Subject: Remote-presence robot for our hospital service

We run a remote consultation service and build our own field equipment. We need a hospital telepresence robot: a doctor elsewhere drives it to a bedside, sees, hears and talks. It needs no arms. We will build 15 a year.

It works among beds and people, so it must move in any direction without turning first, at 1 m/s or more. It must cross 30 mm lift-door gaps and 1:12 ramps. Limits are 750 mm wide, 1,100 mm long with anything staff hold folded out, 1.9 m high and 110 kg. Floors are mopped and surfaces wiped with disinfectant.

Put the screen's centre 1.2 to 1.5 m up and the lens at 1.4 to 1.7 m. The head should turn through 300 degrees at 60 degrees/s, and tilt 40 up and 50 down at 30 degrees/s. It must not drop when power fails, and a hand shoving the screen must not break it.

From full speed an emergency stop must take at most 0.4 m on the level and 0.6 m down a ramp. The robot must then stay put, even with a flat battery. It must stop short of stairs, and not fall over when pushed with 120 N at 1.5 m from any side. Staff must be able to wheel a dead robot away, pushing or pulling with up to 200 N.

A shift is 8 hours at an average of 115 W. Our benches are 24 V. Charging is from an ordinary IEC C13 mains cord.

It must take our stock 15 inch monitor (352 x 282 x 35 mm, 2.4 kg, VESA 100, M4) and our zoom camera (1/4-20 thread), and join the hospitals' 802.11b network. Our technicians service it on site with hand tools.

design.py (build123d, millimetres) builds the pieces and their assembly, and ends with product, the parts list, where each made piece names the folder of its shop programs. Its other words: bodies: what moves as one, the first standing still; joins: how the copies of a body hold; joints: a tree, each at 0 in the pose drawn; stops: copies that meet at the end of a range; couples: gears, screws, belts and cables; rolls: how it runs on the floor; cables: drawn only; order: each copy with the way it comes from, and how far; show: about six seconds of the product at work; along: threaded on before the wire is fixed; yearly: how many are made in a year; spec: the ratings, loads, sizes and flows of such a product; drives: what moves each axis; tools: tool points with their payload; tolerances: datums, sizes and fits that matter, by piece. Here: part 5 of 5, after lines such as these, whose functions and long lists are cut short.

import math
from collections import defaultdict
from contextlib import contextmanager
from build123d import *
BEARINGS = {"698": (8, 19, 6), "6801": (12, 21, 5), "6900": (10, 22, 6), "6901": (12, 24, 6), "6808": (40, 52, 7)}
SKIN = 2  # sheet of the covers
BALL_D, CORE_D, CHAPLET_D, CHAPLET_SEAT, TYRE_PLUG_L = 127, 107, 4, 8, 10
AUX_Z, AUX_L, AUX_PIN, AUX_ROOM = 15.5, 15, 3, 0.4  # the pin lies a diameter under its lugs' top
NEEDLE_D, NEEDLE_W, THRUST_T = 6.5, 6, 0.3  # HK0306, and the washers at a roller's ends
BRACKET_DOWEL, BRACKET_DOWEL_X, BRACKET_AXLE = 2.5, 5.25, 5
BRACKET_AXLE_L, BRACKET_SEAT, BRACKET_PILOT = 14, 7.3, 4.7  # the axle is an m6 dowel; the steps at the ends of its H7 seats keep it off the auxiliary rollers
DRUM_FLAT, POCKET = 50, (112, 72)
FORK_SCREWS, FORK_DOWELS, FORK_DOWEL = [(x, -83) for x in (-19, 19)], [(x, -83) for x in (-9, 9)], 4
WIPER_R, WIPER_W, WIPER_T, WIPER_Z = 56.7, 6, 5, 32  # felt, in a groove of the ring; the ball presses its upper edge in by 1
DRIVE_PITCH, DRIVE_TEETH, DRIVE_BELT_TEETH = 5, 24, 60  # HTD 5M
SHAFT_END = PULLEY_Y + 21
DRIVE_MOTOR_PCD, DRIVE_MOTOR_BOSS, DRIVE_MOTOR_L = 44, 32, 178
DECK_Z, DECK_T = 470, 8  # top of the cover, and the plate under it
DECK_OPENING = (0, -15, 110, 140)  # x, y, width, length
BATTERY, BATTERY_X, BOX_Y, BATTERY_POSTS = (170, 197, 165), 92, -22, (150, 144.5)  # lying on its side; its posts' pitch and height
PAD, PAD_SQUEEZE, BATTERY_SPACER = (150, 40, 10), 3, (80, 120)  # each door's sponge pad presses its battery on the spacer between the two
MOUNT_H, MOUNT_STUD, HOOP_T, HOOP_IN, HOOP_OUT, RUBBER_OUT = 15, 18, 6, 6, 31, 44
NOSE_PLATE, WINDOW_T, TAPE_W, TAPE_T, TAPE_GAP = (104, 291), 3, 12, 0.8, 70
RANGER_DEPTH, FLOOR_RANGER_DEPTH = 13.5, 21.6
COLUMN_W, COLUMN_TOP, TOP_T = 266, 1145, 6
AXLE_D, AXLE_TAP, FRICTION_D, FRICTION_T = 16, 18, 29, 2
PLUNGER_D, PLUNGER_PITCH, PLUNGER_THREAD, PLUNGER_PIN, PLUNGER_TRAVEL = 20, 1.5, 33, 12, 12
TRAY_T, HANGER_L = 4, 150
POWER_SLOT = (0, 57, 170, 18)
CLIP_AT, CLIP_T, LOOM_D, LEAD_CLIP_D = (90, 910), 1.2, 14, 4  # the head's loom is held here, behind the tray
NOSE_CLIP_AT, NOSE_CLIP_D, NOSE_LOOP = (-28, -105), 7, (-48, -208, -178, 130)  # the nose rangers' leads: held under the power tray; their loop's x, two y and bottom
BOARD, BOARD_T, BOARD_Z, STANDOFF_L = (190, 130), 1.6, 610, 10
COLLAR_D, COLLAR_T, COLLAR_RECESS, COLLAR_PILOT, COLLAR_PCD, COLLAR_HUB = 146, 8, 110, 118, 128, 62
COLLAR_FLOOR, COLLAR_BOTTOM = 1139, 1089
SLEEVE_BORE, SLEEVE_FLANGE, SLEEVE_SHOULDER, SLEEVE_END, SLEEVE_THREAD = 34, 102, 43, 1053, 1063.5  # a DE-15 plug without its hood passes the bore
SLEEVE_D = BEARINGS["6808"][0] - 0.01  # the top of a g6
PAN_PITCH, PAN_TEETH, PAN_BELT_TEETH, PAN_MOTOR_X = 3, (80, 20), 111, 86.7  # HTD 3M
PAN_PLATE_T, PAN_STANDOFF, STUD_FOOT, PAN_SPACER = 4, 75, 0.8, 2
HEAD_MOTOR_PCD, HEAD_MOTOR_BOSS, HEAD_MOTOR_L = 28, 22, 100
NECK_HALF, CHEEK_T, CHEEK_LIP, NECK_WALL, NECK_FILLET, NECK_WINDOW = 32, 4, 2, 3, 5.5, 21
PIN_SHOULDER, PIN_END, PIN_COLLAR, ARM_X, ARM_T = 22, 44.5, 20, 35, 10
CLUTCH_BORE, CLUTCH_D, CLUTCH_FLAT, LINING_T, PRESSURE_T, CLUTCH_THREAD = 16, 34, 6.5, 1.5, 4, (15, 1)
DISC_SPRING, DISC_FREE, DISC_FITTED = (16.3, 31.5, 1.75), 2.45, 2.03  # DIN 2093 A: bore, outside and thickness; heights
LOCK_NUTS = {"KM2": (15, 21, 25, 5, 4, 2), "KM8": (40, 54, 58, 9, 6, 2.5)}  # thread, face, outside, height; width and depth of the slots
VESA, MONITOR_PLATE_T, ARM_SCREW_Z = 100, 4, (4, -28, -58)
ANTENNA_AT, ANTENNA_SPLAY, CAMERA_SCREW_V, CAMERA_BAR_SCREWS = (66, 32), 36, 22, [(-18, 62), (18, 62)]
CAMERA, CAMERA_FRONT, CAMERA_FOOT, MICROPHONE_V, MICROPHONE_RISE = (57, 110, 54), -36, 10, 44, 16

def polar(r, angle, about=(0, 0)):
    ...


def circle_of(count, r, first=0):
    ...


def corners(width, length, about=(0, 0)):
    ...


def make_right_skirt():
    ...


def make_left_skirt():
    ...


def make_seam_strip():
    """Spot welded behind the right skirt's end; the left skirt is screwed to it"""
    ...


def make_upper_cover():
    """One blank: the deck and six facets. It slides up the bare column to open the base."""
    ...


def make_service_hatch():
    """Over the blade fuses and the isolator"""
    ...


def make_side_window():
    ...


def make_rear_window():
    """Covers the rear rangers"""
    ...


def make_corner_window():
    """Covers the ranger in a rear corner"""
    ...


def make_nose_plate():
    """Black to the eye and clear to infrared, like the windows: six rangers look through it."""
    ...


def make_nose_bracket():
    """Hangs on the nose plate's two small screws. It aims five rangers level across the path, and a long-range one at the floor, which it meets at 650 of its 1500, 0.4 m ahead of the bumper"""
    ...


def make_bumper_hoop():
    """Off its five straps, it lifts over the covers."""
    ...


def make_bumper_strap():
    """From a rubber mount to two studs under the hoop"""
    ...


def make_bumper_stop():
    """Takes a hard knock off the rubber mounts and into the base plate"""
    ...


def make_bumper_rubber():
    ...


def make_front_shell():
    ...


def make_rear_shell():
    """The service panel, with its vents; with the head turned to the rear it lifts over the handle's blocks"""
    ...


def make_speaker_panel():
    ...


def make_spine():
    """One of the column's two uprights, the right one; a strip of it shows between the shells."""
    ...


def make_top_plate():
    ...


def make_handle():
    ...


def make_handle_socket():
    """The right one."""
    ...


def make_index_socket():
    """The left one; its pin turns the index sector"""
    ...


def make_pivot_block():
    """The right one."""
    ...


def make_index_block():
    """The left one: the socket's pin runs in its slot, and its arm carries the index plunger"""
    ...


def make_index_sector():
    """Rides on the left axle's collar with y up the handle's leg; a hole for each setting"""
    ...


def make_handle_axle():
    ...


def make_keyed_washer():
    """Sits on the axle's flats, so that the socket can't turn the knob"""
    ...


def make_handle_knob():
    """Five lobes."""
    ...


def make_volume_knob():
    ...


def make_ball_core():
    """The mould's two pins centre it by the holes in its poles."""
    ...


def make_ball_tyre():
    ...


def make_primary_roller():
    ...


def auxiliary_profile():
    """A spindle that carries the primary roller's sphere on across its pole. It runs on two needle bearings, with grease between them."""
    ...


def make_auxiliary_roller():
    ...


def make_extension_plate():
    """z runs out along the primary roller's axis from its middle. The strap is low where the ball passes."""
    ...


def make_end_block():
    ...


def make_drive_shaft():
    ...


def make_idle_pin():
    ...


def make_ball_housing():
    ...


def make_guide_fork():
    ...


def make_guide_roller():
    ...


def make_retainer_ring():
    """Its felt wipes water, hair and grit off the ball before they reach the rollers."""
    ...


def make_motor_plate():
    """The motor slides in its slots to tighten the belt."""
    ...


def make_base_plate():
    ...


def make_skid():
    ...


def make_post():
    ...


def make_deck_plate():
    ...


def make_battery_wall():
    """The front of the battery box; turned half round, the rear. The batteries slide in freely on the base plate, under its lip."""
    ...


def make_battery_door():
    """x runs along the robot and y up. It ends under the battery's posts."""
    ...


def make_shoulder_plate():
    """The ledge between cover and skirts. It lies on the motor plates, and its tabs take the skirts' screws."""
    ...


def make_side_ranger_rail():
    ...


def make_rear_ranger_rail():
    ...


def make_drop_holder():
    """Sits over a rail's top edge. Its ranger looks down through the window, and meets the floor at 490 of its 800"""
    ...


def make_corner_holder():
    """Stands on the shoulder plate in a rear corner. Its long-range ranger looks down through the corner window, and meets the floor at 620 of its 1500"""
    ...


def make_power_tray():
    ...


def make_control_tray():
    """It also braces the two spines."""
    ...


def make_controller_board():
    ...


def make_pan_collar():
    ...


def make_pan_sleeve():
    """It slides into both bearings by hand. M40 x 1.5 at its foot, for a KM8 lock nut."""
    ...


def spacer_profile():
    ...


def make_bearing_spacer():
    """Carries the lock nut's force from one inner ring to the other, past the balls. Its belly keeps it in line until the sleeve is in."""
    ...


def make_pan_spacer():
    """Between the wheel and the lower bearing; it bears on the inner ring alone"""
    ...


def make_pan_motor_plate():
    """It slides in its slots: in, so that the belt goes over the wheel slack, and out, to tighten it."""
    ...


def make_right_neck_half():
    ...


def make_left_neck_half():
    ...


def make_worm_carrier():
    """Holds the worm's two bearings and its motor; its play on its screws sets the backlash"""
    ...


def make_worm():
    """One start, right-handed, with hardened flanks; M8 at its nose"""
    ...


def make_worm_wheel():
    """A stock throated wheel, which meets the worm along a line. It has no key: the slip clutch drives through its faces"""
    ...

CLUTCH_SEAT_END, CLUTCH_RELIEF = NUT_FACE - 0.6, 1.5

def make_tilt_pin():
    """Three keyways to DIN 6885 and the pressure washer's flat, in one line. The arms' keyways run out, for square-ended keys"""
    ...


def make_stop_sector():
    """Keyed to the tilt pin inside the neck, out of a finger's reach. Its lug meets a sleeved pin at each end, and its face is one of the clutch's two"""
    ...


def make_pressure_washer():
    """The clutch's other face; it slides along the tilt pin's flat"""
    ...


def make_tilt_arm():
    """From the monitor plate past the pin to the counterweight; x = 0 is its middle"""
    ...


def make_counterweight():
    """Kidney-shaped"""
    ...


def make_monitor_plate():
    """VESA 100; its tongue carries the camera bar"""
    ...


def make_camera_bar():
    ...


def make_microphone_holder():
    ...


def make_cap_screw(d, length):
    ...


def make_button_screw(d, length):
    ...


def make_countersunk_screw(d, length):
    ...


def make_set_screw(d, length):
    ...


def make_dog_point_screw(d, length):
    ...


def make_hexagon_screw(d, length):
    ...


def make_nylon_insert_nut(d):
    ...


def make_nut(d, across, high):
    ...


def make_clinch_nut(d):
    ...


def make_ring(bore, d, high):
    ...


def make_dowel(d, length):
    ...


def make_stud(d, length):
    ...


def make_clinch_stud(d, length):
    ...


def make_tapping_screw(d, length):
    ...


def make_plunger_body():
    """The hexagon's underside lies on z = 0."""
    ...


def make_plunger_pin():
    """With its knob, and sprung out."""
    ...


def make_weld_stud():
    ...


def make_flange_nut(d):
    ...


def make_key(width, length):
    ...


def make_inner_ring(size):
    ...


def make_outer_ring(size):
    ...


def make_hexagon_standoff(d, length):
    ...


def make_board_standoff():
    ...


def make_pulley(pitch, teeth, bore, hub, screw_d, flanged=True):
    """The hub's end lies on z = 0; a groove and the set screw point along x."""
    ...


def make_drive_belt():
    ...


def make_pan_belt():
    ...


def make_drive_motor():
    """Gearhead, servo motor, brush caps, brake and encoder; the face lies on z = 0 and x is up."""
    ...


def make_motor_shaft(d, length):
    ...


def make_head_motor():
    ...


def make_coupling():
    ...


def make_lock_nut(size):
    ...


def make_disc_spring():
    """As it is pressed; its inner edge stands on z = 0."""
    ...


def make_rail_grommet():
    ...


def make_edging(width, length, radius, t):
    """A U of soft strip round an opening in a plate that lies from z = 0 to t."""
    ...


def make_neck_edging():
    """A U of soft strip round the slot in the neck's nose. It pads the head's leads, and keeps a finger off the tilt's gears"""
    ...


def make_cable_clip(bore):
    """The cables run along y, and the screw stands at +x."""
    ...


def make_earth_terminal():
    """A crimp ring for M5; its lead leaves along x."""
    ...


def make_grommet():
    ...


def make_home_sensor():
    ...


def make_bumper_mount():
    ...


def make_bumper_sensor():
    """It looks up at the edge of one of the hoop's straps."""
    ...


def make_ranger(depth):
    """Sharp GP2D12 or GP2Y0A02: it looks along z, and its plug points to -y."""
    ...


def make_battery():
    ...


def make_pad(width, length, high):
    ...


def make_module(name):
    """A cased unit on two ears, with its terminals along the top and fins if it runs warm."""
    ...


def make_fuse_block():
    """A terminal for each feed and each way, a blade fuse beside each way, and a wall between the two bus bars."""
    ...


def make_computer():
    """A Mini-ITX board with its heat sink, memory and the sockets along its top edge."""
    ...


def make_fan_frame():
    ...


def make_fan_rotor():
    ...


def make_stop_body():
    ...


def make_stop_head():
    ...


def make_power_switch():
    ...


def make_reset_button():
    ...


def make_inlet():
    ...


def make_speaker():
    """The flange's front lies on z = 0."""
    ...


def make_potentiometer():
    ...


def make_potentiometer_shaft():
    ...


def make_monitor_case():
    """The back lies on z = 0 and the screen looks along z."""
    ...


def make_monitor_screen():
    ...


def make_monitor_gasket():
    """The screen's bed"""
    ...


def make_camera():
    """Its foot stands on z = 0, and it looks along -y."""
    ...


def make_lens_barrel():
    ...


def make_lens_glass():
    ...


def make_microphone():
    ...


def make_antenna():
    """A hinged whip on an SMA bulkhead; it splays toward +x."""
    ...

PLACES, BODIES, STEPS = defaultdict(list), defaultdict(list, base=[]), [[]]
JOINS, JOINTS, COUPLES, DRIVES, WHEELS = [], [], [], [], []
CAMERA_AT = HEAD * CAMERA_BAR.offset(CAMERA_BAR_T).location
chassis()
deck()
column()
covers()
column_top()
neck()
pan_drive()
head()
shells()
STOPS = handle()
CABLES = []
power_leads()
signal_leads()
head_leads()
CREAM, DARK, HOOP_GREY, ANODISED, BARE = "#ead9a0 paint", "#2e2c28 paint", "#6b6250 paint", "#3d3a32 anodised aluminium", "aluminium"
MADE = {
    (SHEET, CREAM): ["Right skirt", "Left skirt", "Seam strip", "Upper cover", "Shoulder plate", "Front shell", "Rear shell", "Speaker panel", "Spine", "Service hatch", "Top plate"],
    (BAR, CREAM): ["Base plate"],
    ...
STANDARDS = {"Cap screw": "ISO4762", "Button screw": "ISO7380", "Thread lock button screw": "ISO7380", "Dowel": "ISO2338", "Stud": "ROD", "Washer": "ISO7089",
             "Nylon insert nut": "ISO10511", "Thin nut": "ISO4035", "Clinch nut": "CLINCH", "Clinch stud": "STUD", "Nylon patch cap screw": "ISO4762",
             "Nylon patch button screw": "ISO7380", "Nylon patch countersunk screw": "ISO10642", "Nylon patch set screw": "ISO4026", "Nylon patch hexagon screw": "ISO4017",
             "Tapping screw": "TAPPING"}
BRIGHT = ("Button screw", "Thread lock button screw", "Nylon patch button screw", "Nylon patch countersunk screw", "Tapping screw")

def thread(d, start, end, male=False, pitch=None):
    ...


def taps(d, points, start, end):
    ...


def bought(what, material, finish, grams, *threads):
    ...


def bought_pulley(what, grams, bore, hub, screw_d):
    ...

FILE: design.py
def bought_nut(what, d, pitch, high, grams):
    return bought(what, "brass", "nickel", grams, thread(d, (0, 0, 0), (0, 0, high), pitch=pitch))


PLANNED = {"Pan sleeve": {"threads": [thread(40, (0, 0, SLEEVE_END), (0, 0, SLEEVE_THREAD), True, 1.5)]},
           "Tilt pin": {"threads": [thread(CLUTCH_THREAD[0], (0, 0, PIN_SHOULDER), (0, 0, CLUTCH_SEAT_END + CLUTCH_RELIEF), True, CLUTCH_THREAD[1])]}}
DRIVE_MOTOR = "DC servo gear motor 24 V 150 W, planetary 7:1, 470 rpm, 3 N m, with encoder, suppressor and spring-applied brake 0.35 N m, 24 V 6 W"
PLUNGER = "index plunger M20x1.5, pin 12, travel 12, no rest position"
PAN_MOTOR = "DC planetary gear motor 36 mm 24 V 20 W, 60 rpm, 1.5 N m, with encoder and suppressor"
TILT_MOTOR = "DC planetary gear motor 36 mm 24 V 20 W, 300 rpm, 0.45 N m, with encoder and suppressor"
PAN_BEARING = "thin section bearing 40 x 52 x 7, radial, 3.4 kN"
MONITOR_UNIT, CAMERA_UNIT = "15 inch LCD monitor, VGA, 12 V 25 W, VESA 100", "zoom video camera 12x, IEEE 1394, 12 V 4 W"
FAN, STOP, VOLUME = "fan 80 x 25, 24 V 2 W", "latching mushroom emergency stop switch, short body, 2 NC, 24 V 6 A", "potentiometer 16 mm, 10 k, logarithmic"
HEAD_MOTOR_TAPS = taps(3, circle_of(4, HEAD_MOTOR_PCD / 2), 0, -7)
BOUGHT = {
    "Drive motor": bought(DRIVE_MOTOR, "steel", "#30302e paint", 2300, *taps(5, circle_of(4, DRIVE_MOTOR_PCD / 2, 45), 0, -12)),
    "Drive motor shaft": bought(DRIVE_MOTOR, "steel", "steel", 35),
    "Pan motor": bought(PAN_MOTOR, "steel", "zinc steel", 440, *HEAD_MOTOR_TAPS), "Pan motor shaft": bought(PAN_MOTOR, "steel", "steel", 12),
    "Tilt motor": bought(TILT_MOTOR, "steel", "zinc steel", 400, *HEAD_MOTOR_TAPS), "Tilt motor shaft": bought(TILT_MOTOR, "steel", "steel", 12),
    "Drive pulley": bought_pulley("HTD 5M, 24 teeth", 45, 12, 26, 5),
    "Pan wheel": bought_pulley("HTD 3M, 80 teeth", 130, 40, 56, 5), "Pan pinion": bought_pulley("HTD 3M, 20 teeth", 11, 8, 16, 4),
    "Drive belt": bought("timing belt HTD 5M, 9 wide, 300 long", "rubber", "black rubber", 11),
    "Pan belt": bought(f"timing belt HTD 3M, 9 wide, {PAN_BELT_TEETH * PAN_PITCH} long", "rubber", "black rubber", 7),
    "Bearing 6808 outer ring": bought(PAN_BEARING, "bearing steel", "steel", 18), "Bearing 6808 inner ring": bought(PAN_BEARING, "bearing steel", "steel", 14),
    **{f"Bearing {size} {ring} ring": {"bought": f"BEARING {size}"} for size in BEARINGS if size != "6808" for ring in ("outer", "inner")},
    "Needle bearing": bought("drawn cup needle bearing HK0306, 3 x 6.5 x 6, greased", "bearing steel", "steel", 1),
    "Thrust washer": bought("thrust washer 3.1 x 7.5 x 0.3, PTFE on bronze", "phosphor bronze", "bronze", 0.1),
    "Ball wiper": bought("polyester felt strip 6 x 5, 375 long", "felt", "#3a3630 felt", 2.5),
    "Tyre plug": bought("urethane cord 4 mm, 95 Shore A, 10 long", "rubber", "#3a3630 rubber", 0.15),
    "Worm wheel": bought("throated worm wheel, module 1, 50 teeth, for a 14 worm of one start, no hub, bore 16 H7", "phosphor bronze", "bronze", 155),
    "Clutch lining": bought("friction washer 16.2 x 34 x 1.5 for slip clutches, sintered bronze, runs in grease", "sintered bronze", "bronze", 7),
    "Disc spring": bought(f"disc spring DIN 2093 A, 31.5 x 16.3 x 1.75, free height {DISC_FREE}, 3870 N", "spring steel 51CrV4", "blackened steel", 7.8),
    "Clutch nut": bought("shaft lock nut KM2, M15 x 1, self-locking", "steel", "steel", 10, thread(CLUTCH_THREAD[0], (0, 0, 0), (0, 0, LOCK_NUTS["KM2"][3]), pitch=CLUTCH_THREAD[1])),
    "Index plunger": bought(PLUNGER, "steel", "zinc steel", 66, thread(PLUNGER_D, (0, 0, -1), (0, 0, -PLUNGER_THREAD), True, PLUNGER_PITCH)),
    "Index plunger pin": bought(PLUNGER, "hardened steel, with a PA6 knob", "black", 66),
    "Coupling": bought("set screw beam coupling 8 x 8", "aluminium", BARE, 14, *[thread(4, (-4, 0, z), (-9.5, 0, z)) for z in (4.5, 19.5)]),
    "Lock nut": bought("shaft lock nut KM8, M40 x 1.5, self-locking", "steel", "steel", 85, thread(40, (0, 0, 0), (0, 0, 9), pitch=1.5)),
    "Dog point screw M5x10": bought("dog point set screw M5 x 10, ISO 4028, with nylon patch", "steel", "blackened steel", 1, thread(5, (0, 0, 0), (0, 0, -6.8), True)),
    "Worm shim": bought("shim ring 8 x 11 x 1", "steel", "steel", 0.4),
    "Tilt spacer": bought("spacer sleeve 12 x 15 x 7", "steel", "steel", 3.5), "Arm washer": bought("large washer 4.3 x 20 x 1.5", "steel", "zinc steel", 3.5),
    "Key 5x12": bought("parallel key DIN6885 A 5 x 5 x 12", "steel C45", "steel", 2.1), "Key 4x8": bought("parallel key DIN6885 B 4 x 4 x 8, square ends", "steel C45", "steel", 1),
    "Stop sleeve": bought("urethane sleeve 6 x 10 x 10, 90 Shore A", "rubber", "black rubber", 0.6),
    "Hardened dowel 3x22": bought("hardened dowel pin 3 h6 x 22, steel, ground", "hardened steel, 60 HRC", "steel", 1.2),
    "Hardened dowel 5x14": bought("hardened dowel pin 5 m6 x 14, steel, ISO 8734", "hardened steel, 60 HRC", "steel", 2.2),
    "Hardened dowel 6x20": bought("hardened dowel pin 6 m6 x 20, steel, ISO 8734", "hardened steel, 60 HRC", "steel", 4.4),
    "Hardened dowel 10x40": bought("hardened dowel pin 10 m6 x 40, steel, ISO 8734", "hardened steel, 60 HRC", "steel", 24.5),
    "Large washer": bought("large washer ISO7093 M8, 24 x 2", "steel", "zinc steel", 6.2),
    "Thick washer": bought("hardened washer DIN 6340, 8.4 x 23 x 4", "steel", "blackened steel", 11),
    "Rail grommet": bought("push-in rubber grommet, bore 8, for a 12 hole in a 3 wall", "rubber", "black rubber", 0.8),
    "Tray edging": bought("rubber edging strip for 4 mm plate, 370 long", "rubber", "black rubber", 8), "Deck edging": bought("rubber edging strip for 8 mm plate, 480 long", "rubber", "black rubber", 13),
    "Neck edging": bought("rubber edging strip for 3 mm plate, back 2.5 thick, 110 long", "rubber", "black rubber", 3),
    **{f"Cable clip {bore}": bought(f"nylon P-clip {bore} mm, 10 wide, M4, black", "PA6", "black plastic", 0.08 * bore) for bore in (LOOM_D, NOSE_CLIP_D, LEAD_CLIP_D)},
    "Earth terminal": bought("insulated ring terminal for an M5 stud, 2.5 mm2", "copper", "tin", 0.9),
    "Rear window tape": bought("double-sided foam tape 12 x 0.8, 290 long", "foam", "black rubber", 2),
    "Grommet": bought("sleeved rubber grommet for an 8 hole in a 4 wall", "rubber", "black rubber", 0.6),
    "Friction washer": bought("friction washer 16.2 x 29 x 2", "fibre", "black plastic", 1.6),
    "Home sensor": bought("inductive sensor M8, flush, factor 1: 2 mm on aluminium as on steel, NPN, 24 V", "brass", "nickel", 15, thread(8, (0, 0, 0), (0, 0, -30), True, 1)),
    "Bumper mount": bought("rubber buffer mount 20 x 15 M6, two studs 18 mm", "rubber", "black rubber", 21,
                           thread(6, (0, 0, 0), (0, 0, -MOUNT_STUD), True), thread(6, (0, 0, MOUNT_H), (0, 0, MOUNT_H + MOUNT_STUD), True)),
    "Bumper rubber": bought("EPDM edge profile with bulb for 6 mm plate", "rubber EPDM", "black rubber", 520),
    "Bumper sensor": bought("reflective optical position sensor 5 V", "PC", "black plastic", 6),
    "Ranger": bought("infrared distance sensor Sharp GP2D12, 100 to 800 mm, 5 V", "ABS", "black plastic", 4),
    "Floor ranger": bought("infrared distance sensor Sharp GP2Y0A02YK, 200 to 1500 mm, 5 V", "ABS", "black plastic", 5),
    "Battery": bought("lead gel battery 12 V 50 Ah, with a handle in its lid", "ABS", "#55585a plastic", 14500),
    "Battery spacer": bought("rubber block 14 x 80 x 120", "rubber", "black rubber", 155), "Battery pad": bought("EPDM sponge strip 150 x 40 x 10, closed cell", "foam", "black rubber", 9),
    "Tray hanger": bought("hexagon standoff M5 x 150", "aluminium", BARE, 21, *taps(5, [(0, 0)], 0, 14), *taps(5, [(0, 0)], HANGER_L, HANGER_L - 14)),
    "Pan standoff": bought("hexagon standoff M5 x 75", "steel", "zinc steel", 28, *taps(5, [(0, 0)], 0, 14), *taps(5, [(0, 0)], PAN_STANDOFF, PAN_STANDOFF - 14)),
    "Weld stud": bought("capacitor discharge stud M5 x 12, aluminium", "aluminium", BARE, 0.7, thread(5, (0, 0, STUD_FOOT), (0, 0, 12), True)),
    **{f"Flange nut M{d}": bought(f"serrated flange nut M{d}, DIN 6923", "steel", "zinc steel", grams, thread(d, (0, 0, 0), (0, 0, d))) for d, grams in ((5, 1.8), (6, 3.8))},
    "Board standoff": bought("male-female hexagon standoff M3 x 10 + 5", "brass", "brass", 2, thread(3, (0, 0, 0), (0, 0, -5), True), *taps(3, [(0, 0)], STANDOFF_L, STANDOFF_L - 7)),
    "Drive amplifier": bought("servo amplifier 20 to 80 V, 12 A, 25 A peak", "aluminium", "#27456b paint", 280),
    "Head amplifier": bought("servo amplifier 12 to 50 V, 2 A, 4 A peak", "aluminium", "#27456b paint", 110),
    "Charger": bought("battery charger 100 to 240 V, 24 V 8 A, with fuse and a drive inhibit contact that opens on mains", "aluminium", DARK, 1100),
    "Converter 12 V": bought("DC converter 24 V to 12 V 8 A, with fuse", "aluminium", BARE, 160), "Converter 5 V": bought("DC converter 24 V to 5 V 3 A, with fuse", "aluminium", BARE, 110),
    "Contactor": bought("DC contactor 24 V 80 A, coil 0.2 A with a two-way 33 V suppressor", "PA6", "black plastic", 220),
    "Fuse holder": bought("fuse holder with 60 A fuse", "PA6", "black plastic", 40), "Terminal block": bought("two-pole distribution block 100 A", "PA6", "grey plastic", 50),
    "Isolator": bought("battery isolator switch 32 V 100 A", "PA6", "black plastic", 90), "Battery guard": bought("low voltage cut-off 24 V 10 A, opens at 22 V", "ABS", "black plastic", 45),
    "Shunt regulator": bought("shunt regulator 33 V with its braking resistor, 5 ohm 50 W", "aluminium", "#27456b paint", 150),
    "Fuse block": bought("mini blade fuse block, two bus bars with a feed each: three ways, 10 A, 7.5 A and 2 A; five ways, 7.5 A, 10 A and 3 x 20 A", "PA6", "black plastic", 80),
    "Distribution block": bought("two-pole distribution block 12 V 20 A, one feed and four ways", "PA6", "grey plastic", 40),
    "Hard disk": bought("hard disk 2.5 inch in a shock caddy, 5 V", "aluminium", BARE, 160), "Audio amplifier": bought("audio amplifier 12 V 10 W", "aluminium", DARK, 60),
    "Radio": bought("IEEE 802.11b bridge 12 V, two SMA sockets for outside antennas", "ABS", "grey plastic", 170),
    "Computer": bought("Mini-ITX computer 12 V 35 W with IEEE 1394, VGA and sound", "FR4", "green plastic", 620),
    "Fan frame": bought(FAN, "PBT", "black plastic", 55), "Fan rotor": bought(FAN, "PBT", "black plastic", 30),
    "Stop button": bought(STOP, "PA6", "black plastic", 45, thread(22, (0, 0, 0), (0, 0, -16), True, 1.5)), "Stop button head": bought(STOP, "PA6", "#c0181e plastic", 12),
    "Stop button nut": bought_nut("panel nut M22 x 1.5", 22, 1.5, 3.5, 6),
    "Power switch": bought("toggle switch, two poles, on-off-on, 28 V 5 A", "PA6", "black plastic", 6, thread(6, (0, 0, -SKIN), (0, 0, 5), True, 0.75)),
    "Power switch nut": bought_nut("thin panel nut M6 x 0.75", 6, 0.75, 2, 0.5),
    "Reset button": bought("panel push button 16 mm, momentary, flush, 3 A", "stainless steel 304", "stainless steel", 16, thread(16, (0, 0, 0), (0, 0, -15), True, 1)),
    "Reset button nut": bought_nut("panel nut M16 x 1", 16, 1, 3, 2.4),
    "Mains inlet": bought("mains inlet IEC 60320 C14, 250 V 10 A", "PA6", "black plastic", 14),
    "Speaker": bought("loudspeaker 100 mm, 8 ohm 10 W", "steel", "black paint", 380),
    "Potentiometer": bought(VOLUME, "steel", "zinc steel", 6, thread(7, (0, 0, 0), (0, 0, 5), True, 0.75)), "Potentiometer shaft": bought(VOLUME, "aluminium", BARE, 1),
    "Potentiometer nut": bought_nut("thin panel nut M7 x 0.75", 7, 0.75, 2, 0.8),
    "Monitor": bought(MONITOR_UNIT, "ABS", "#45423a plastic", 1700, *taps(4, corners(VESA, VESA), 0, 10)), "Monitor screen": bought(MONITOR_UNIT, "glass", "#16222e plastic", 700),
    "Monitor gasket": bought(MONITOR_UNIT, "foam", "black rubber", 2),
    "Camera": bought(CAMERA_UNIT, "ABS", "#8c8878 plastic", 260, thread(6.35, (0, CAMERA_SCREW_V, 0), (0, CAMERA_SCREW_V, 8), pitch=1.27)),
    "Lens barrel": bought(CAMERA_UNIT, "aluminium", "black paint", 50), "Lens glass": bought(CAMERA_UNIT, "glass", "#0a0c10 plastic", 20),
    "Camera screw": bought("button head screw 1/4-20 x 3/8", "steel", "zinc steel", 4, thread(6.35, (0, 0, 0), (0, 0, -9.5), True, 1.27)),
    "Microphone": bought("electret microphone 18 mm", "aluminium", "black paint", 12),
    "Antenna": bought("2.4 GHz swivel whip antenna on an SMA bulkhead", "TPE", "black plastic", 22, thread(6.35, (0, 0, 0), (0, 0, -10), True, 0.7)),
    "Antenna nut": bought_nut("SMA nut 1/4-36", 6.35, 0.7, 2, 0.4)}

SPACER_END, UPPER_SHOULDER = spacer_profile()[-1], COLLAR_FLOOR - BEARINGS["6808"][2]
SHOULDER_R = BEARINGS["6808"][1] / 2 - 1
TOLERANCES = {  # the needle cups sit in an N6, the pan sleeve is a g6, and the spacer matches the collar within the bearings' axial play
    "Auxiliary roller": {"features": [{"at": [auxiliary_profile()[0][0], 0, 0], "size": [-0.004, 0.005]}]},
    "Pan sleeve": {"features": [{"at": [SLEEVE_D / 2, 0, UPPER_SHOULDER], "size": "h6", "ra": 0.8}]},
    "Bearing spacer": {"datums": [[SPACER_END[0] + 0.5, 0, 0]], "features": [{"at": [SPACER_END[0] + 0.5, 0, SPACER_END[1]], "place": 0.025}]},
    "Pan collar": {"datums": [[0, COLLAR_PCD / 2, COLUMN_TOP]], "features": [{"at": [SHOULDER_R, 0, z], "place": 0.025} for z in (UPPER_SHOULDER, UPPER_SHOULDER - SPACER_END[1])]}}


def copies(name, piece):
    return [place * piece for place in PLACES[name]]


if __name__ == "__main__":
    assembly = Compound(children=[
        *copies("Base plate", make_base_plate()),  # Base plate
        *copies("Skid", make_skid()),  # Skid
        *copies("Guide fork", make_guide_fork()),  # Guide fork
        *copies("Guide roller", make_guide_roller()),  # Guide roller
        *copies("Dowel 6x50", make_dowel(6, 50)),  # Dowel 6x50
        *copies("Ball housing", make_ball_housing()),  # Ball housing
        *copies("Dowel 4x16", make_dowel(FORK_DOWEL, 16)),  # Dowel 4x16
        *copies("Cap screw M5x50", make_cap_screw(5, 50)),  # Cap screw M5x50
        *copies("Extension plate", make_extension_plate()),  # Extension plate
        *copies("Auxiliary roller", make_auxiliary_roller()),  # Auxiliary roller
        *copies("Needle bearing", make_ring(AUX_PIN + 0.04, NEEDLE_D, NEEDLE_W)),  # Needle bearing
        *copies("Thrust washer", make_ring(AUX_PIN + 0.1, NEEDLE_D + 1, THRUST_T)),  # Thrust washer
        *copies("Hardened dowel 3x22", make_dowel(3, 22)),  # Hardened dowel 3x22
        *copies("Dowel 2.5x8", make_dowel(2.5, 8)),  # Dowel 2.5x8
        *copies("Hardened dowel 5x14", make_dowel(BRACKET_AXLE, BRACKET_AXLE_L)),  # Hardened dowel 5x14
        *copies("Dowel 5x16", make_dowel(5, 16)),  # Dowel 5x16
        *copies("Primary roller", make_primary_roller()),  # Primary roller
        *copies("Bearing 6801 outer ring", make_outer_ring("6801")),  # Bearing 6801 outer ring
        *copies("Bearing 6801 inner ring", make_inner_ring("6801")),  # Bearing 6801 inner ring
        *copies("End block", make_end_block()),  # End block
        *copies("Nylon patch cap screw M3x6", make_cap_screw(3, 6)),  # Nylon patch cap screw M3x6
        *copies("Bearing 6900 outer ring", make_outer_ring("6900")),  # Bearing 6900 outer ring
        *copies("Bearing 6900 inner ring", make_inner_ring("6900")),  # Bearing 6900 inner ring
        *copies("Drive shaft", make_drive_shaft()),  # Drive shaft
        *copies("Idle pin", make_idle_pin()),  # Idle pin
        *copies("Nylon patch cap screw M4x12", make_cap_screw(4, 12)),  # Nylon patch cap screw M4x12
        *copies("Motor plate", make_motor_plate()),  # Motor plate
        *copies("Drive motor", make_drive_motor()),  # Drive motor
        *copies("Drive motor shaft", make_motor_shaft(12, SHAFT_END - DRUM_FLAT)),  # Drive motor shaft
        *copies("Washer M5", make_ring(5.3, 10, 1)),  # Washer M5
        *copies("Nylon patch hexagon screw M5x20", make_hexagon_screw(5, 20)),  # Nylon patch hexagon screw M5x20
        *copies("Nylon patch cap screw M5x16", make_cap_screw(5, 16)),  # Nylon patch cap screw M5x16
        *copies("Drive pulley", make_pulley(DRIVE_PITCH, DRIVE_TEETH, 12, 26, 5)),  # Drive pulley
        *copies("Nylon patch set screw M5x8", make_set_screw(5, 8)),  # Nylon patch set screw M5x8
        *copies("Drive belt", make_drive_belt()),  # Drive belt
        *copies("Ball core", make_ball_core()),  # Ball core
        *copies("Ball tyre", make_ball_tyre()),  # Ball tyre
        *copies("Tyre plug", make_dowel(CHAPLET_D, TYRE_PLUG_L)),  # Tyre plug
        *copies("Retainer ring", make_retainer_ring()),  # Retainer ring
        *copies("Ball wiper", make_ring(2 * WIPER_R, 2 * (WIPER_R + WIPER_W), WIPER_T)),  # Ball wiper
        *copies("Nylon patch cap screw M5x12", make_cap_screw(5, 12)),  # Nylon patch cap screw M5x12
        *copies("Battery spacer", make_pad(2 * BATTERY_X - BATTERY[0], *BATTERY_SPACER)),  # Battery spacer
        *copies("Battery wall", make_battery_wall()),  # Battery wall
        *copies("Battery pad", make_pad(*PAD)),  # Battery pad
        *copies("Clinch nut M5", make_clinch_nut(5)),  # Clinch nut M5
        *copies("Clinch stud M4x12", make_clinch_stud(4, 12)),  # Clinch stud M4x12
        *copies("Nylon patch button screw M5x12", make_button_screw(5, 12)),  # Nylon patch button screw M5x12
        *copies("Fuse holder", make_module("Fuse holder")),  # Fuse holder
        *copies("Nylon insert nut M4", make_nylon_insert_nut(4)),  # Nylon insert nut M4
        *copies("Post", make_post()),  # Post
        *copies("Bumper stop", make_bumper_stop()),  # Bumper stop
        *copies("Cap screw M8x25", make_cap_screw(8, 25)),  # Cap screw M8x25
        *copies("Bumper mount", make_bumper_mount()),  # Bumper mount
        *copies("Flange nut M6", make_flange_nut(6)),  # Flange nut M6
        *copies("Bumper sensor", make_bumper_sensor()),  # Bumper sensor
        *copies("Nylon patch cap screw M3x8", make_cap_screw(3, 8)),  # Nylon patch cap screw M3x8
        *copies("Bumper strap", make_bumper_strap()),  # Bumper strap
        *copies("Shoulder plate", make_shoulder_plate()),  # Shoulder plate
        *copies("Side ranger rail", make_side_ranger_rail()),  # Side ranger rail
        *copies("Nylon patch button screw M4x8", make_button_screw(4, 8)),  # Nylon patch button screw M4x8
        *copies("Rail grommet", make_rail_grommet()),  # Rail grommet
        *copies("Ranger", make_ranger(RANGER_DEPTH)),  # Ranger
        *copies("Floor ranger", make_ranger(FLOOR_RANGER_DEPTH)),  # Floor ranger
        *copies("Drop holder", make_drop_holder()),  # Drop holder
        *copies("Corner holder", make_corner_holder()),  # Corner holder
        *copies("Nylon patch button screw M3x5", make_button_screw(3, 5)),  # Nylon patch button screw M3x5
        *copies("Rear ranger rail", make_rear_ranger_rail()),  # Rear ranger rail
        *copies("Battery", make_battery()),  # Battery
        *copies("Battery door", make_battery_door()),  # Battery door
        *copies("Nylon patch button screw M5x10", make_button_screw(5, 10)),  # Nylon patch button screw M5x10
        *copies("Bumper hoop", make_bumper_hoop()),  # Bumper hoop
        *copies("Weld stud", make_weld_stud()),  # Weld stud
        *copies("Bumper rubber", make_bumper_rubber()),  # Bumper rubber
        *copies("Flange nut M5", make_flange_nut(5)),  # Flange nut M5
        *copies("Power tray", make_power_tray()),  # Power tray
        *copies("Clinch stud M5x12", make_clinch_stud(5, 12)),  # Clinch stud M5x12
        *copies("Earth terminal", make_earth_terminal()),  # Earth terminal
        *copies("Tray edging", make_edging(*POWER_SLOT[2:], 6, TRAY_T)),  # Tray edging
        *copies("Fan frame", make_fan_frame()),  # Fan frame
        *copies("Fan rotor", make_fan_rotor()),  # Fan rotor
        *copies("Cap screw M4x30", make_cap_screw(4, 30)),  # Cap screw M4x30
        *copies("Drive amplifier", make_module("Drive amplifier")),  # Drive amplifier
        *copies("Charger", make_module("Charger")),  # Charger
        *copies("Converter 12 V", make_module("Converter 12 V")),  # Converter 12 V
        *copies("Converter 5 V", make_module("Converter 5 V")),  # Converter 5 V
        *copies("Contactor", make_module("Contactor")),  # Contactor
        *copies("Fuse block", make_fuse_block()),  # Fuse block
        *copies("Terminal block", make_module("Terminal block")),  # Terminal block
        *copies("Isolator", make_module("Isolator")),  # Isolator
        *copies("Battery guard", make_module("Battery guard")),  # Battery guard
        *copies("Shunt regulator", make_module("Shunt regulator")),  # Shunt regulator
        *copies("Tray hanger", make_hexagon_standoff(5, HANGER_L)),  # Tray hanger
        *copies("Deck plate", make_deck_plate()),  # Deck plate
        *copies("Deck edging", make_edging(*DECK_OPENING[2:], 12, DECK_T)),  # Deck edging
        *copies("Nylon patch countersunk screw M5x16", make_countersunk_screw(5, 16)),  # Nylon patch countersunk screw M5x16
        *copies("Nylon patch countersunk screw M8x25", make_countersunk_screw(8, 25)),  # Nylon patch countersunk screw M8x25
        *copies("Spine", make_spine()),  # Spine
        *copies("Nylon patch cap screw M8x12", make_cap_screw(8, 12)),  # Nylon patch cap screw M8x12
        *copies("Control tray", make_control_tray()),  # Control tray

        *copies("Hard disk", make_module("Hard disk")),  # Hard disk
        *copies("Audio amplifier", make_module("Audio amplifier")),  # Audio amplifier
        *copies("Radio", make_module("Radio")),  # Radio
        *copies("Distribution block", make_module("Distribution block")),  # Distribution block
        *copies("Head amplifier", make_module("Head amplifier")),  # Head amplifier
        *copies("Board standoff", make_board_standoff()),  # Board standoff
        *copies("Computer", make_computer()),  # Computer
        *copies("Nylon patch button screw M3x6", make_button_screw(3, 6)),  # Nylon patch button screw M3x6
        *copies("Controller board", make_controller_board()),  # Controller board
        *copies("Washer M4", make_ring(4.3, 9, 0.8)),  # Washer M4
        *copies("Cable clip 14", make_cable_clip(LOOM_D)),  # Cable clip 14
        *copies("Cable clip 7", make_cable_clip(NOSE_CLIP_D)),  # Cable clip 7
        *copies("Cable clip 4", make_cable_clip(LEAD_CLIP_D)),  # Cable clip 4
        *copies("Nylon patch countersunk screw M4x8", make_countersunk_screw(4, 8)),  # Nylon patch countersunk screw M4x8
        *copies("Upper cover", make_upper_cover()),  # Upper cover
        *copies("Side window", make_side_window()),  # Side window
        *copies("Corner window", make_corner_window()),  # Corner window
        *copies("Tapping screw 2.9x9.5", make_tapping_screw(2.9, 9.5)),  # Tapping screw 2.9x9.5
        *copies("Rear window tape", make_pad(290, TAPE_W, TAPE_T)),  # Rear window tape
        *copies("Rear window", make_rear_window()),  # Rear window
        *copies("Stop button", make_stop_body()),  # Stop button
        *copies("Stop button head", make_stop_head()),  # Stop button head
        *copies("Stop button nut", make_nut(22, 27, 3.5)),  # Stop button nut
        *copies("Power switch", make_power_switch()),  # Power switch
        *copies("Power switch nut", make_nut(6, 8, 2)),  # Power switch nut
        *copies("Reset button", make_reset_button()),  # Reset button
        *copies("Reset button nut", make_nut(16, 18, 3)),  # Reset button nut
        *copies("Mains inlet", make_inlet()),  # Mains inlet
        *copies("Button screw M3x10", make_button_screw(3, 10)),  # Button screw M3x10
        *copies("Nylon insert nut M3", make_nylon_insert_nut(3)),  # Nylon insert nut M3
        *copies("Nose plate", make_nose_plate()),  # Nose plate
        *copies("Nose bracket", make_nose_bracket()),  # Nose bracket
        *copies("Button screw M3x25", make_button_screw(3, 25)),  # Button screw M3x25
        *copies("Service hatch", make_service_hatch()),  # Service hatch
        *copies("Right skirt", make_right_skirt()),  # Right skirt
        *copies("Seam strip", make_seam_strip()),  # Seam strip
        *copies("Left skirt", make_left_skirt()),  # Left skirt
        *copies("Top plate", make_top_plate()),  # Top plate
        *copies("Pan standoff", make_hexagon_standoff(5, PAN_STANDOFF)),  # Pan standoff
        *copies("Pan collar", make_pan_collar()),  # Pan collar
        *copies("Nylon patch countersunk screw M4x12", make_countersunk_screw(4, 12)),  # Nylon patch countersunk screw M4x12
        *copies("Bearing 6808 outer ring", make_outer_ring("6808")),  # Bearing 6808 outer ring
        *copies("Bearing 6808 inner ring", make_inner_ring("6808")),  # Bearing 6808 inner ring
        *copies("Bearing spacer", make_bearing_spacer()),  # Bearing spacer
        *copies("Dowel 6x16", make_dowel(6, 16)),  # Dowel 6x16
        *copies("Stop sleeve", make_ring(6, 10, 10)),  # Stop sleeve
        *copies("Home sensor", make_home_sensor()),  # Home sensor
        *copies("Thin nut M8x1", make_nut(8, 13, 4)),  # Thin nut M8x1
        *copies("Right neck half", make_right_neck_half()),  # Right neck half
        *copies("Bearing 6901 outer ring", make_outer_ring("6901")),  # Bearing 6901 outer ring
        *copies("Bearing 6901 inner ring", make_inner_ring("6901")),  # Bearing 6901 inner ring
        *copies("Worm carrier", make_worm_carrier()),  # Worm carrier
        *copies("Worm", make_worm()),  # Worm
        *copies("Bearing 698 outer ring", make_outer_ring("698")),  # Bearing 698 outer ring
        *copies("Bearing 698 inner ring", make_inner_ring("698")),  # Bearing 698 inner ring
        *copies("Worm shim", make_ring(8.1, 11, 1)),  # Worm shim
        *copies("Nylon insert nut M8", make_nylon_insert_nut(8)),  # Nylon insert nut M8
        *copies("Coupling", make_coupling()),  # Coupling
        *copies("Tilt motor", make_head_motor()),  # Tilt motor
        *copies("Tilt motor shaft", make_motor_shaft(8, 20)),  # Tilt motor shaft
        *copies("Nylon patch cap screw M3x12", make_cap_screw(3, 12)),  # Nylon patch cap screw M3x12
        *copies("Nylon patch set screw M4x5", make_set_screw(4, 5)),  # Nylon patch set screw M4x5
        *copies("Tilt pin", make_tilt_pin()),  # Tilt pin
        *copies("Key 5x12", make_key(5, 12)),  # Key 5x12
        *copies("Stop sector", make_stop_sector()),  # Stop sector
        *copies("Clutch lining", make_ring(CLUTCH_BORE + 0.2, CLUTCH_D, LINING_T)),  # Clutch lining
        *copies("Worm wheel", make_worm_wheel()),  # Worm wheel
        *copies("Pressure washer", make_pressure_washer()),  # Pressure washer
        *copies("Disc spring", make_disc_spring()),  # Disc spring
        *copies("Clutch nut", make_lock_nut("KM2")),  # Clutch nut
        *copies("Nylon patch button screw M4x12", make_button_screw(4, 12)),  # Nylon patch button screw M4x12
        *copies("Left neck half", make_left_neck_half()),  # Left neck half
        *copies("Hardened dowel 6x20", make_dowel(6, 20)),  # Hardened dowel 6x20
        *copies("Grommet", make_grommet()),  # Grommet
        *copies("Button screw M4x40", make_button_screw(4, 40)),  # Button screw M4x40
        *copies("Pan sleeve", make_pan_sleeve()),  # Pan sleeve
        *copies("Dowel 5x12", make_dowel(5, 12)),  # Dowel 5x12
        *copies("Tilt spacer", make_ring(12.1, 15, ARM_X - NECK_HALF + CHEEK_T)),  # Tilt spacer
        *copies("Key 4x8", make_pad(8, 4, 4)),  # Key 4x8
        *copies("Tilt arm", make_tilt_arm()),  # Tilt arm
        *copies("Arm washer", make_ring(4.3, 20, 1.5)),  # Arm washer
        *copies("Nylon patch cap screw M4x10", make_cap_screw(4, 10)),  # Nylon patch cap screw M4x10
        *copies("Pan spacer", make_pan_spacer()),  # Pan spacer
        *copies("Pan wheel", make_pulley(PAN_PITCH, PAN_TEETH[0], 40, 56, 5, flanged=False)),  # Pan wheel
        *copies("Lock nut", make_lock_nut("KM8")),  # Lock nut
        *copies("Dog point screw M5x10", make_dog_point_screw(5, 10)),  # Dog point screw M5x10
        *copies("Pan motor plate", make_pan_motor_plate()),  # Pan motor plate
        *copies("Pan motor", make_head_motor()),  # Pan motor
        *copies("Pan motor shaft", make_motor_shaft(8, 26)),  # Pan motor shaft
        *copies("Nylon patch button screw M3x10", make_button_screw(3, 10)),  # Nylon patch button screw M3x10
        *copies("Pan pinion", make_pulley(PAN_PITCH, PAN_TEETH[1], 8, 16, 4)),  # Pan pinion
        *copies("Pan belt", make_pan_belt()),  # Pan belt
        *copies("Monitor plate", make_monitor_plate()),  # Monitor plate
        *copies("Monitor", make_monitor_case()),  # Monitor
        *copies("Monitor gasket", make_monitor_gasket()),  # Monitor gasket
        *copies("Monitor screen", make_monitor_screen()),  # Monitor screen
        *copies("Camera bar", make_camera_bar()),  # Camera bar
        *copies("Camera", make_camera()),  # Camera
        *copies("Lens barrel", make_lens_barrel()),  # Lens barrel
        *copies("Lens glass", make_lens_glass()),  # Lens glass
        *copies("Camera screw", make_button_screw(6.35, 9.5)),  # Camera screw
        *copies("Microphone holder", make_microphone_holder()),  # Microphone holder
        *copies("Microphone", make_microphone()),  # Microphone
        *copies("Antenna", make_antenna()),  # Antenna
        *copies("Antenna nut", make_nut(6.35, 8, 2)),  # Antenna nut
        *copies("Neck edging", make_neck_edging()),  # Neck edging
        *copies("Counterweight", make_counterweight()),  # Counterweight
        *copies("Cap screw M6x30", make_cap_screw(6, 30)),  # Cap screw M6x30
        *copies("Front shell", make_front_shell()),  # Front shell
        *copies("Clinch nut M4", make_clinch_nut(4)),  # Clinch nut M4
        *copies("Rear shell", make_rear_shell()),  # Rear shell
        *copies("Speaker panel", make_speaker_panel()),  # Speaker panel
        *copies("Speaker", make_speaker()),  # Speaker
        *copies("Button screw M4x12", make_button_screw(4, 12)),  # Button screw M4x12
        *copies("Potentiometer", make_potentiometer()),  # Potentiometer
        *copies("Potentiometer shaft", make_potentiometer_shaft()),  # Potentiometer shaft
        *copies("Potentiometer nut", make_nut(7, 10, 2)),  # Potentiometer nut
        *copies("Volume knob", make_volume_knob()),  # Volume knob
        *copies("Nylon patch set screw M3x4", make_set_screw(3, 4)),  # Nylon patch set screw M3x4
        *copies("Handle", make_handle()),  # Handle
        *copies("Handle socket", make_handle_socket()),  # Handle socket
        *copies("Index socket", make_index_socket()),  # Index socket
        *copies("Nylon patch set screw M8x8", make_set_screw(8, 8)),  # Nylon patch set screw M8x8
        *copies("Hardened dowel 10x40", make_dowel(10, 40)),  # Hardened dowel 10x40
        *copies("Pivot block", make_pivot_block()),  # Pivot block
        *copies("Index block", make_index_block()),  # Index block
        *copies("Index sector", make_index_sector()),  # Index sector
        *copies("Index plunger", make_plunger_body()),  # Index plunger
        *copies("Index plunger pin", make_plunger_pin()),  # Index plunger pin
        *copies("Thin nut M20x1.5", make_nut(PLUNGER_D, 30, 10)),  # Thin nut M20x1.5
        *copies("Handle axle", make_handle_axle()),  # Handle axle
        *copies("Thick washer", make_ring(8.4, 23, 4)),  # Thick washer
        *copies("Nylon patch cap screw M8x20", make_cap_screw(8, 20)),  # Nylon patch cap screw M8x20
        *copies("Friction washer", make_ring(AXLE_D + 0.2, FRICTION_D, FRICTION_T)),  # Friction washer
        *copies("Large washer", make_ring(8.4, 24, 2)),  # Large washer
        *copies("Keyed washer", make_keyed_washer()),  # Keyed washer
        *copies("Thread lock button screw M8x16", make_button_screw(8, 16)),  # Thread lock button screw M8x16
        *copies("Handle knob", make_handle_knob()),  # Handle knob
        *copies("Stud M8x30", make_stud(8, 30)),  # Stud M8x30
        *copies("Cap screw M6x60", make_cap_screw(6, 60)),  # Cap screw M6x60
    ])

product = {
    "name": "Hospital telepresence robot",
    "yearly": 15,
    "pieces": {
        **{name: {"folder": name.lower().replace(" ", "_"), "material": material, "finish": finish, **PLANNED.get(name, {})} for (material, finish), names in MADE.items() for name in names},
        **{name: {"bought": f"{STANDARDS[kind]} {size}", **({"finish": "zinc steel"} if kind in BRIGHT else {})} for name in PLACES for kind, _, size in [name.rpartition(" ")] if kind in STANDARDS},
        **BOUGHT},
    "bodies": dict(BODIES),
    "joins": JOINS,
    "joints": JOINTS,
    "couples": COUPLES,
    "drives": DRIVES,
    "stops": STOPS,  # pan and tilt meet their padded pins just outside their ranges
    "tools": [{"on": "Camera-1", "at": list((CAMERA_AT * Pos(0, CAMERA_FRONT, CAMERA_FOOT + CAMERA[2] / 2)).position), "payload_kg": 0}],
    "rolls": {"along": [*polar(1, -70), 0], "wheels": WHEELS},
    "cables": CABLES,
    "tolerances": TOLERANCES,
    "order": STEPS[0],
    "show": [{"move": {"roll": 300}, "seconds": 1.5}, {"move": {"pan": 100, "tilt": -20}, "seconds": 1.5}, {"move": {"pan": -75, "tilt": 35}, "seconds": 2}, {"move": {"pan": 0, "tilt": 0}, "seconds": 1}],
    "spec": {"grams": 97500, "volts": 24, "watts": 115, "run_hours": 8}}
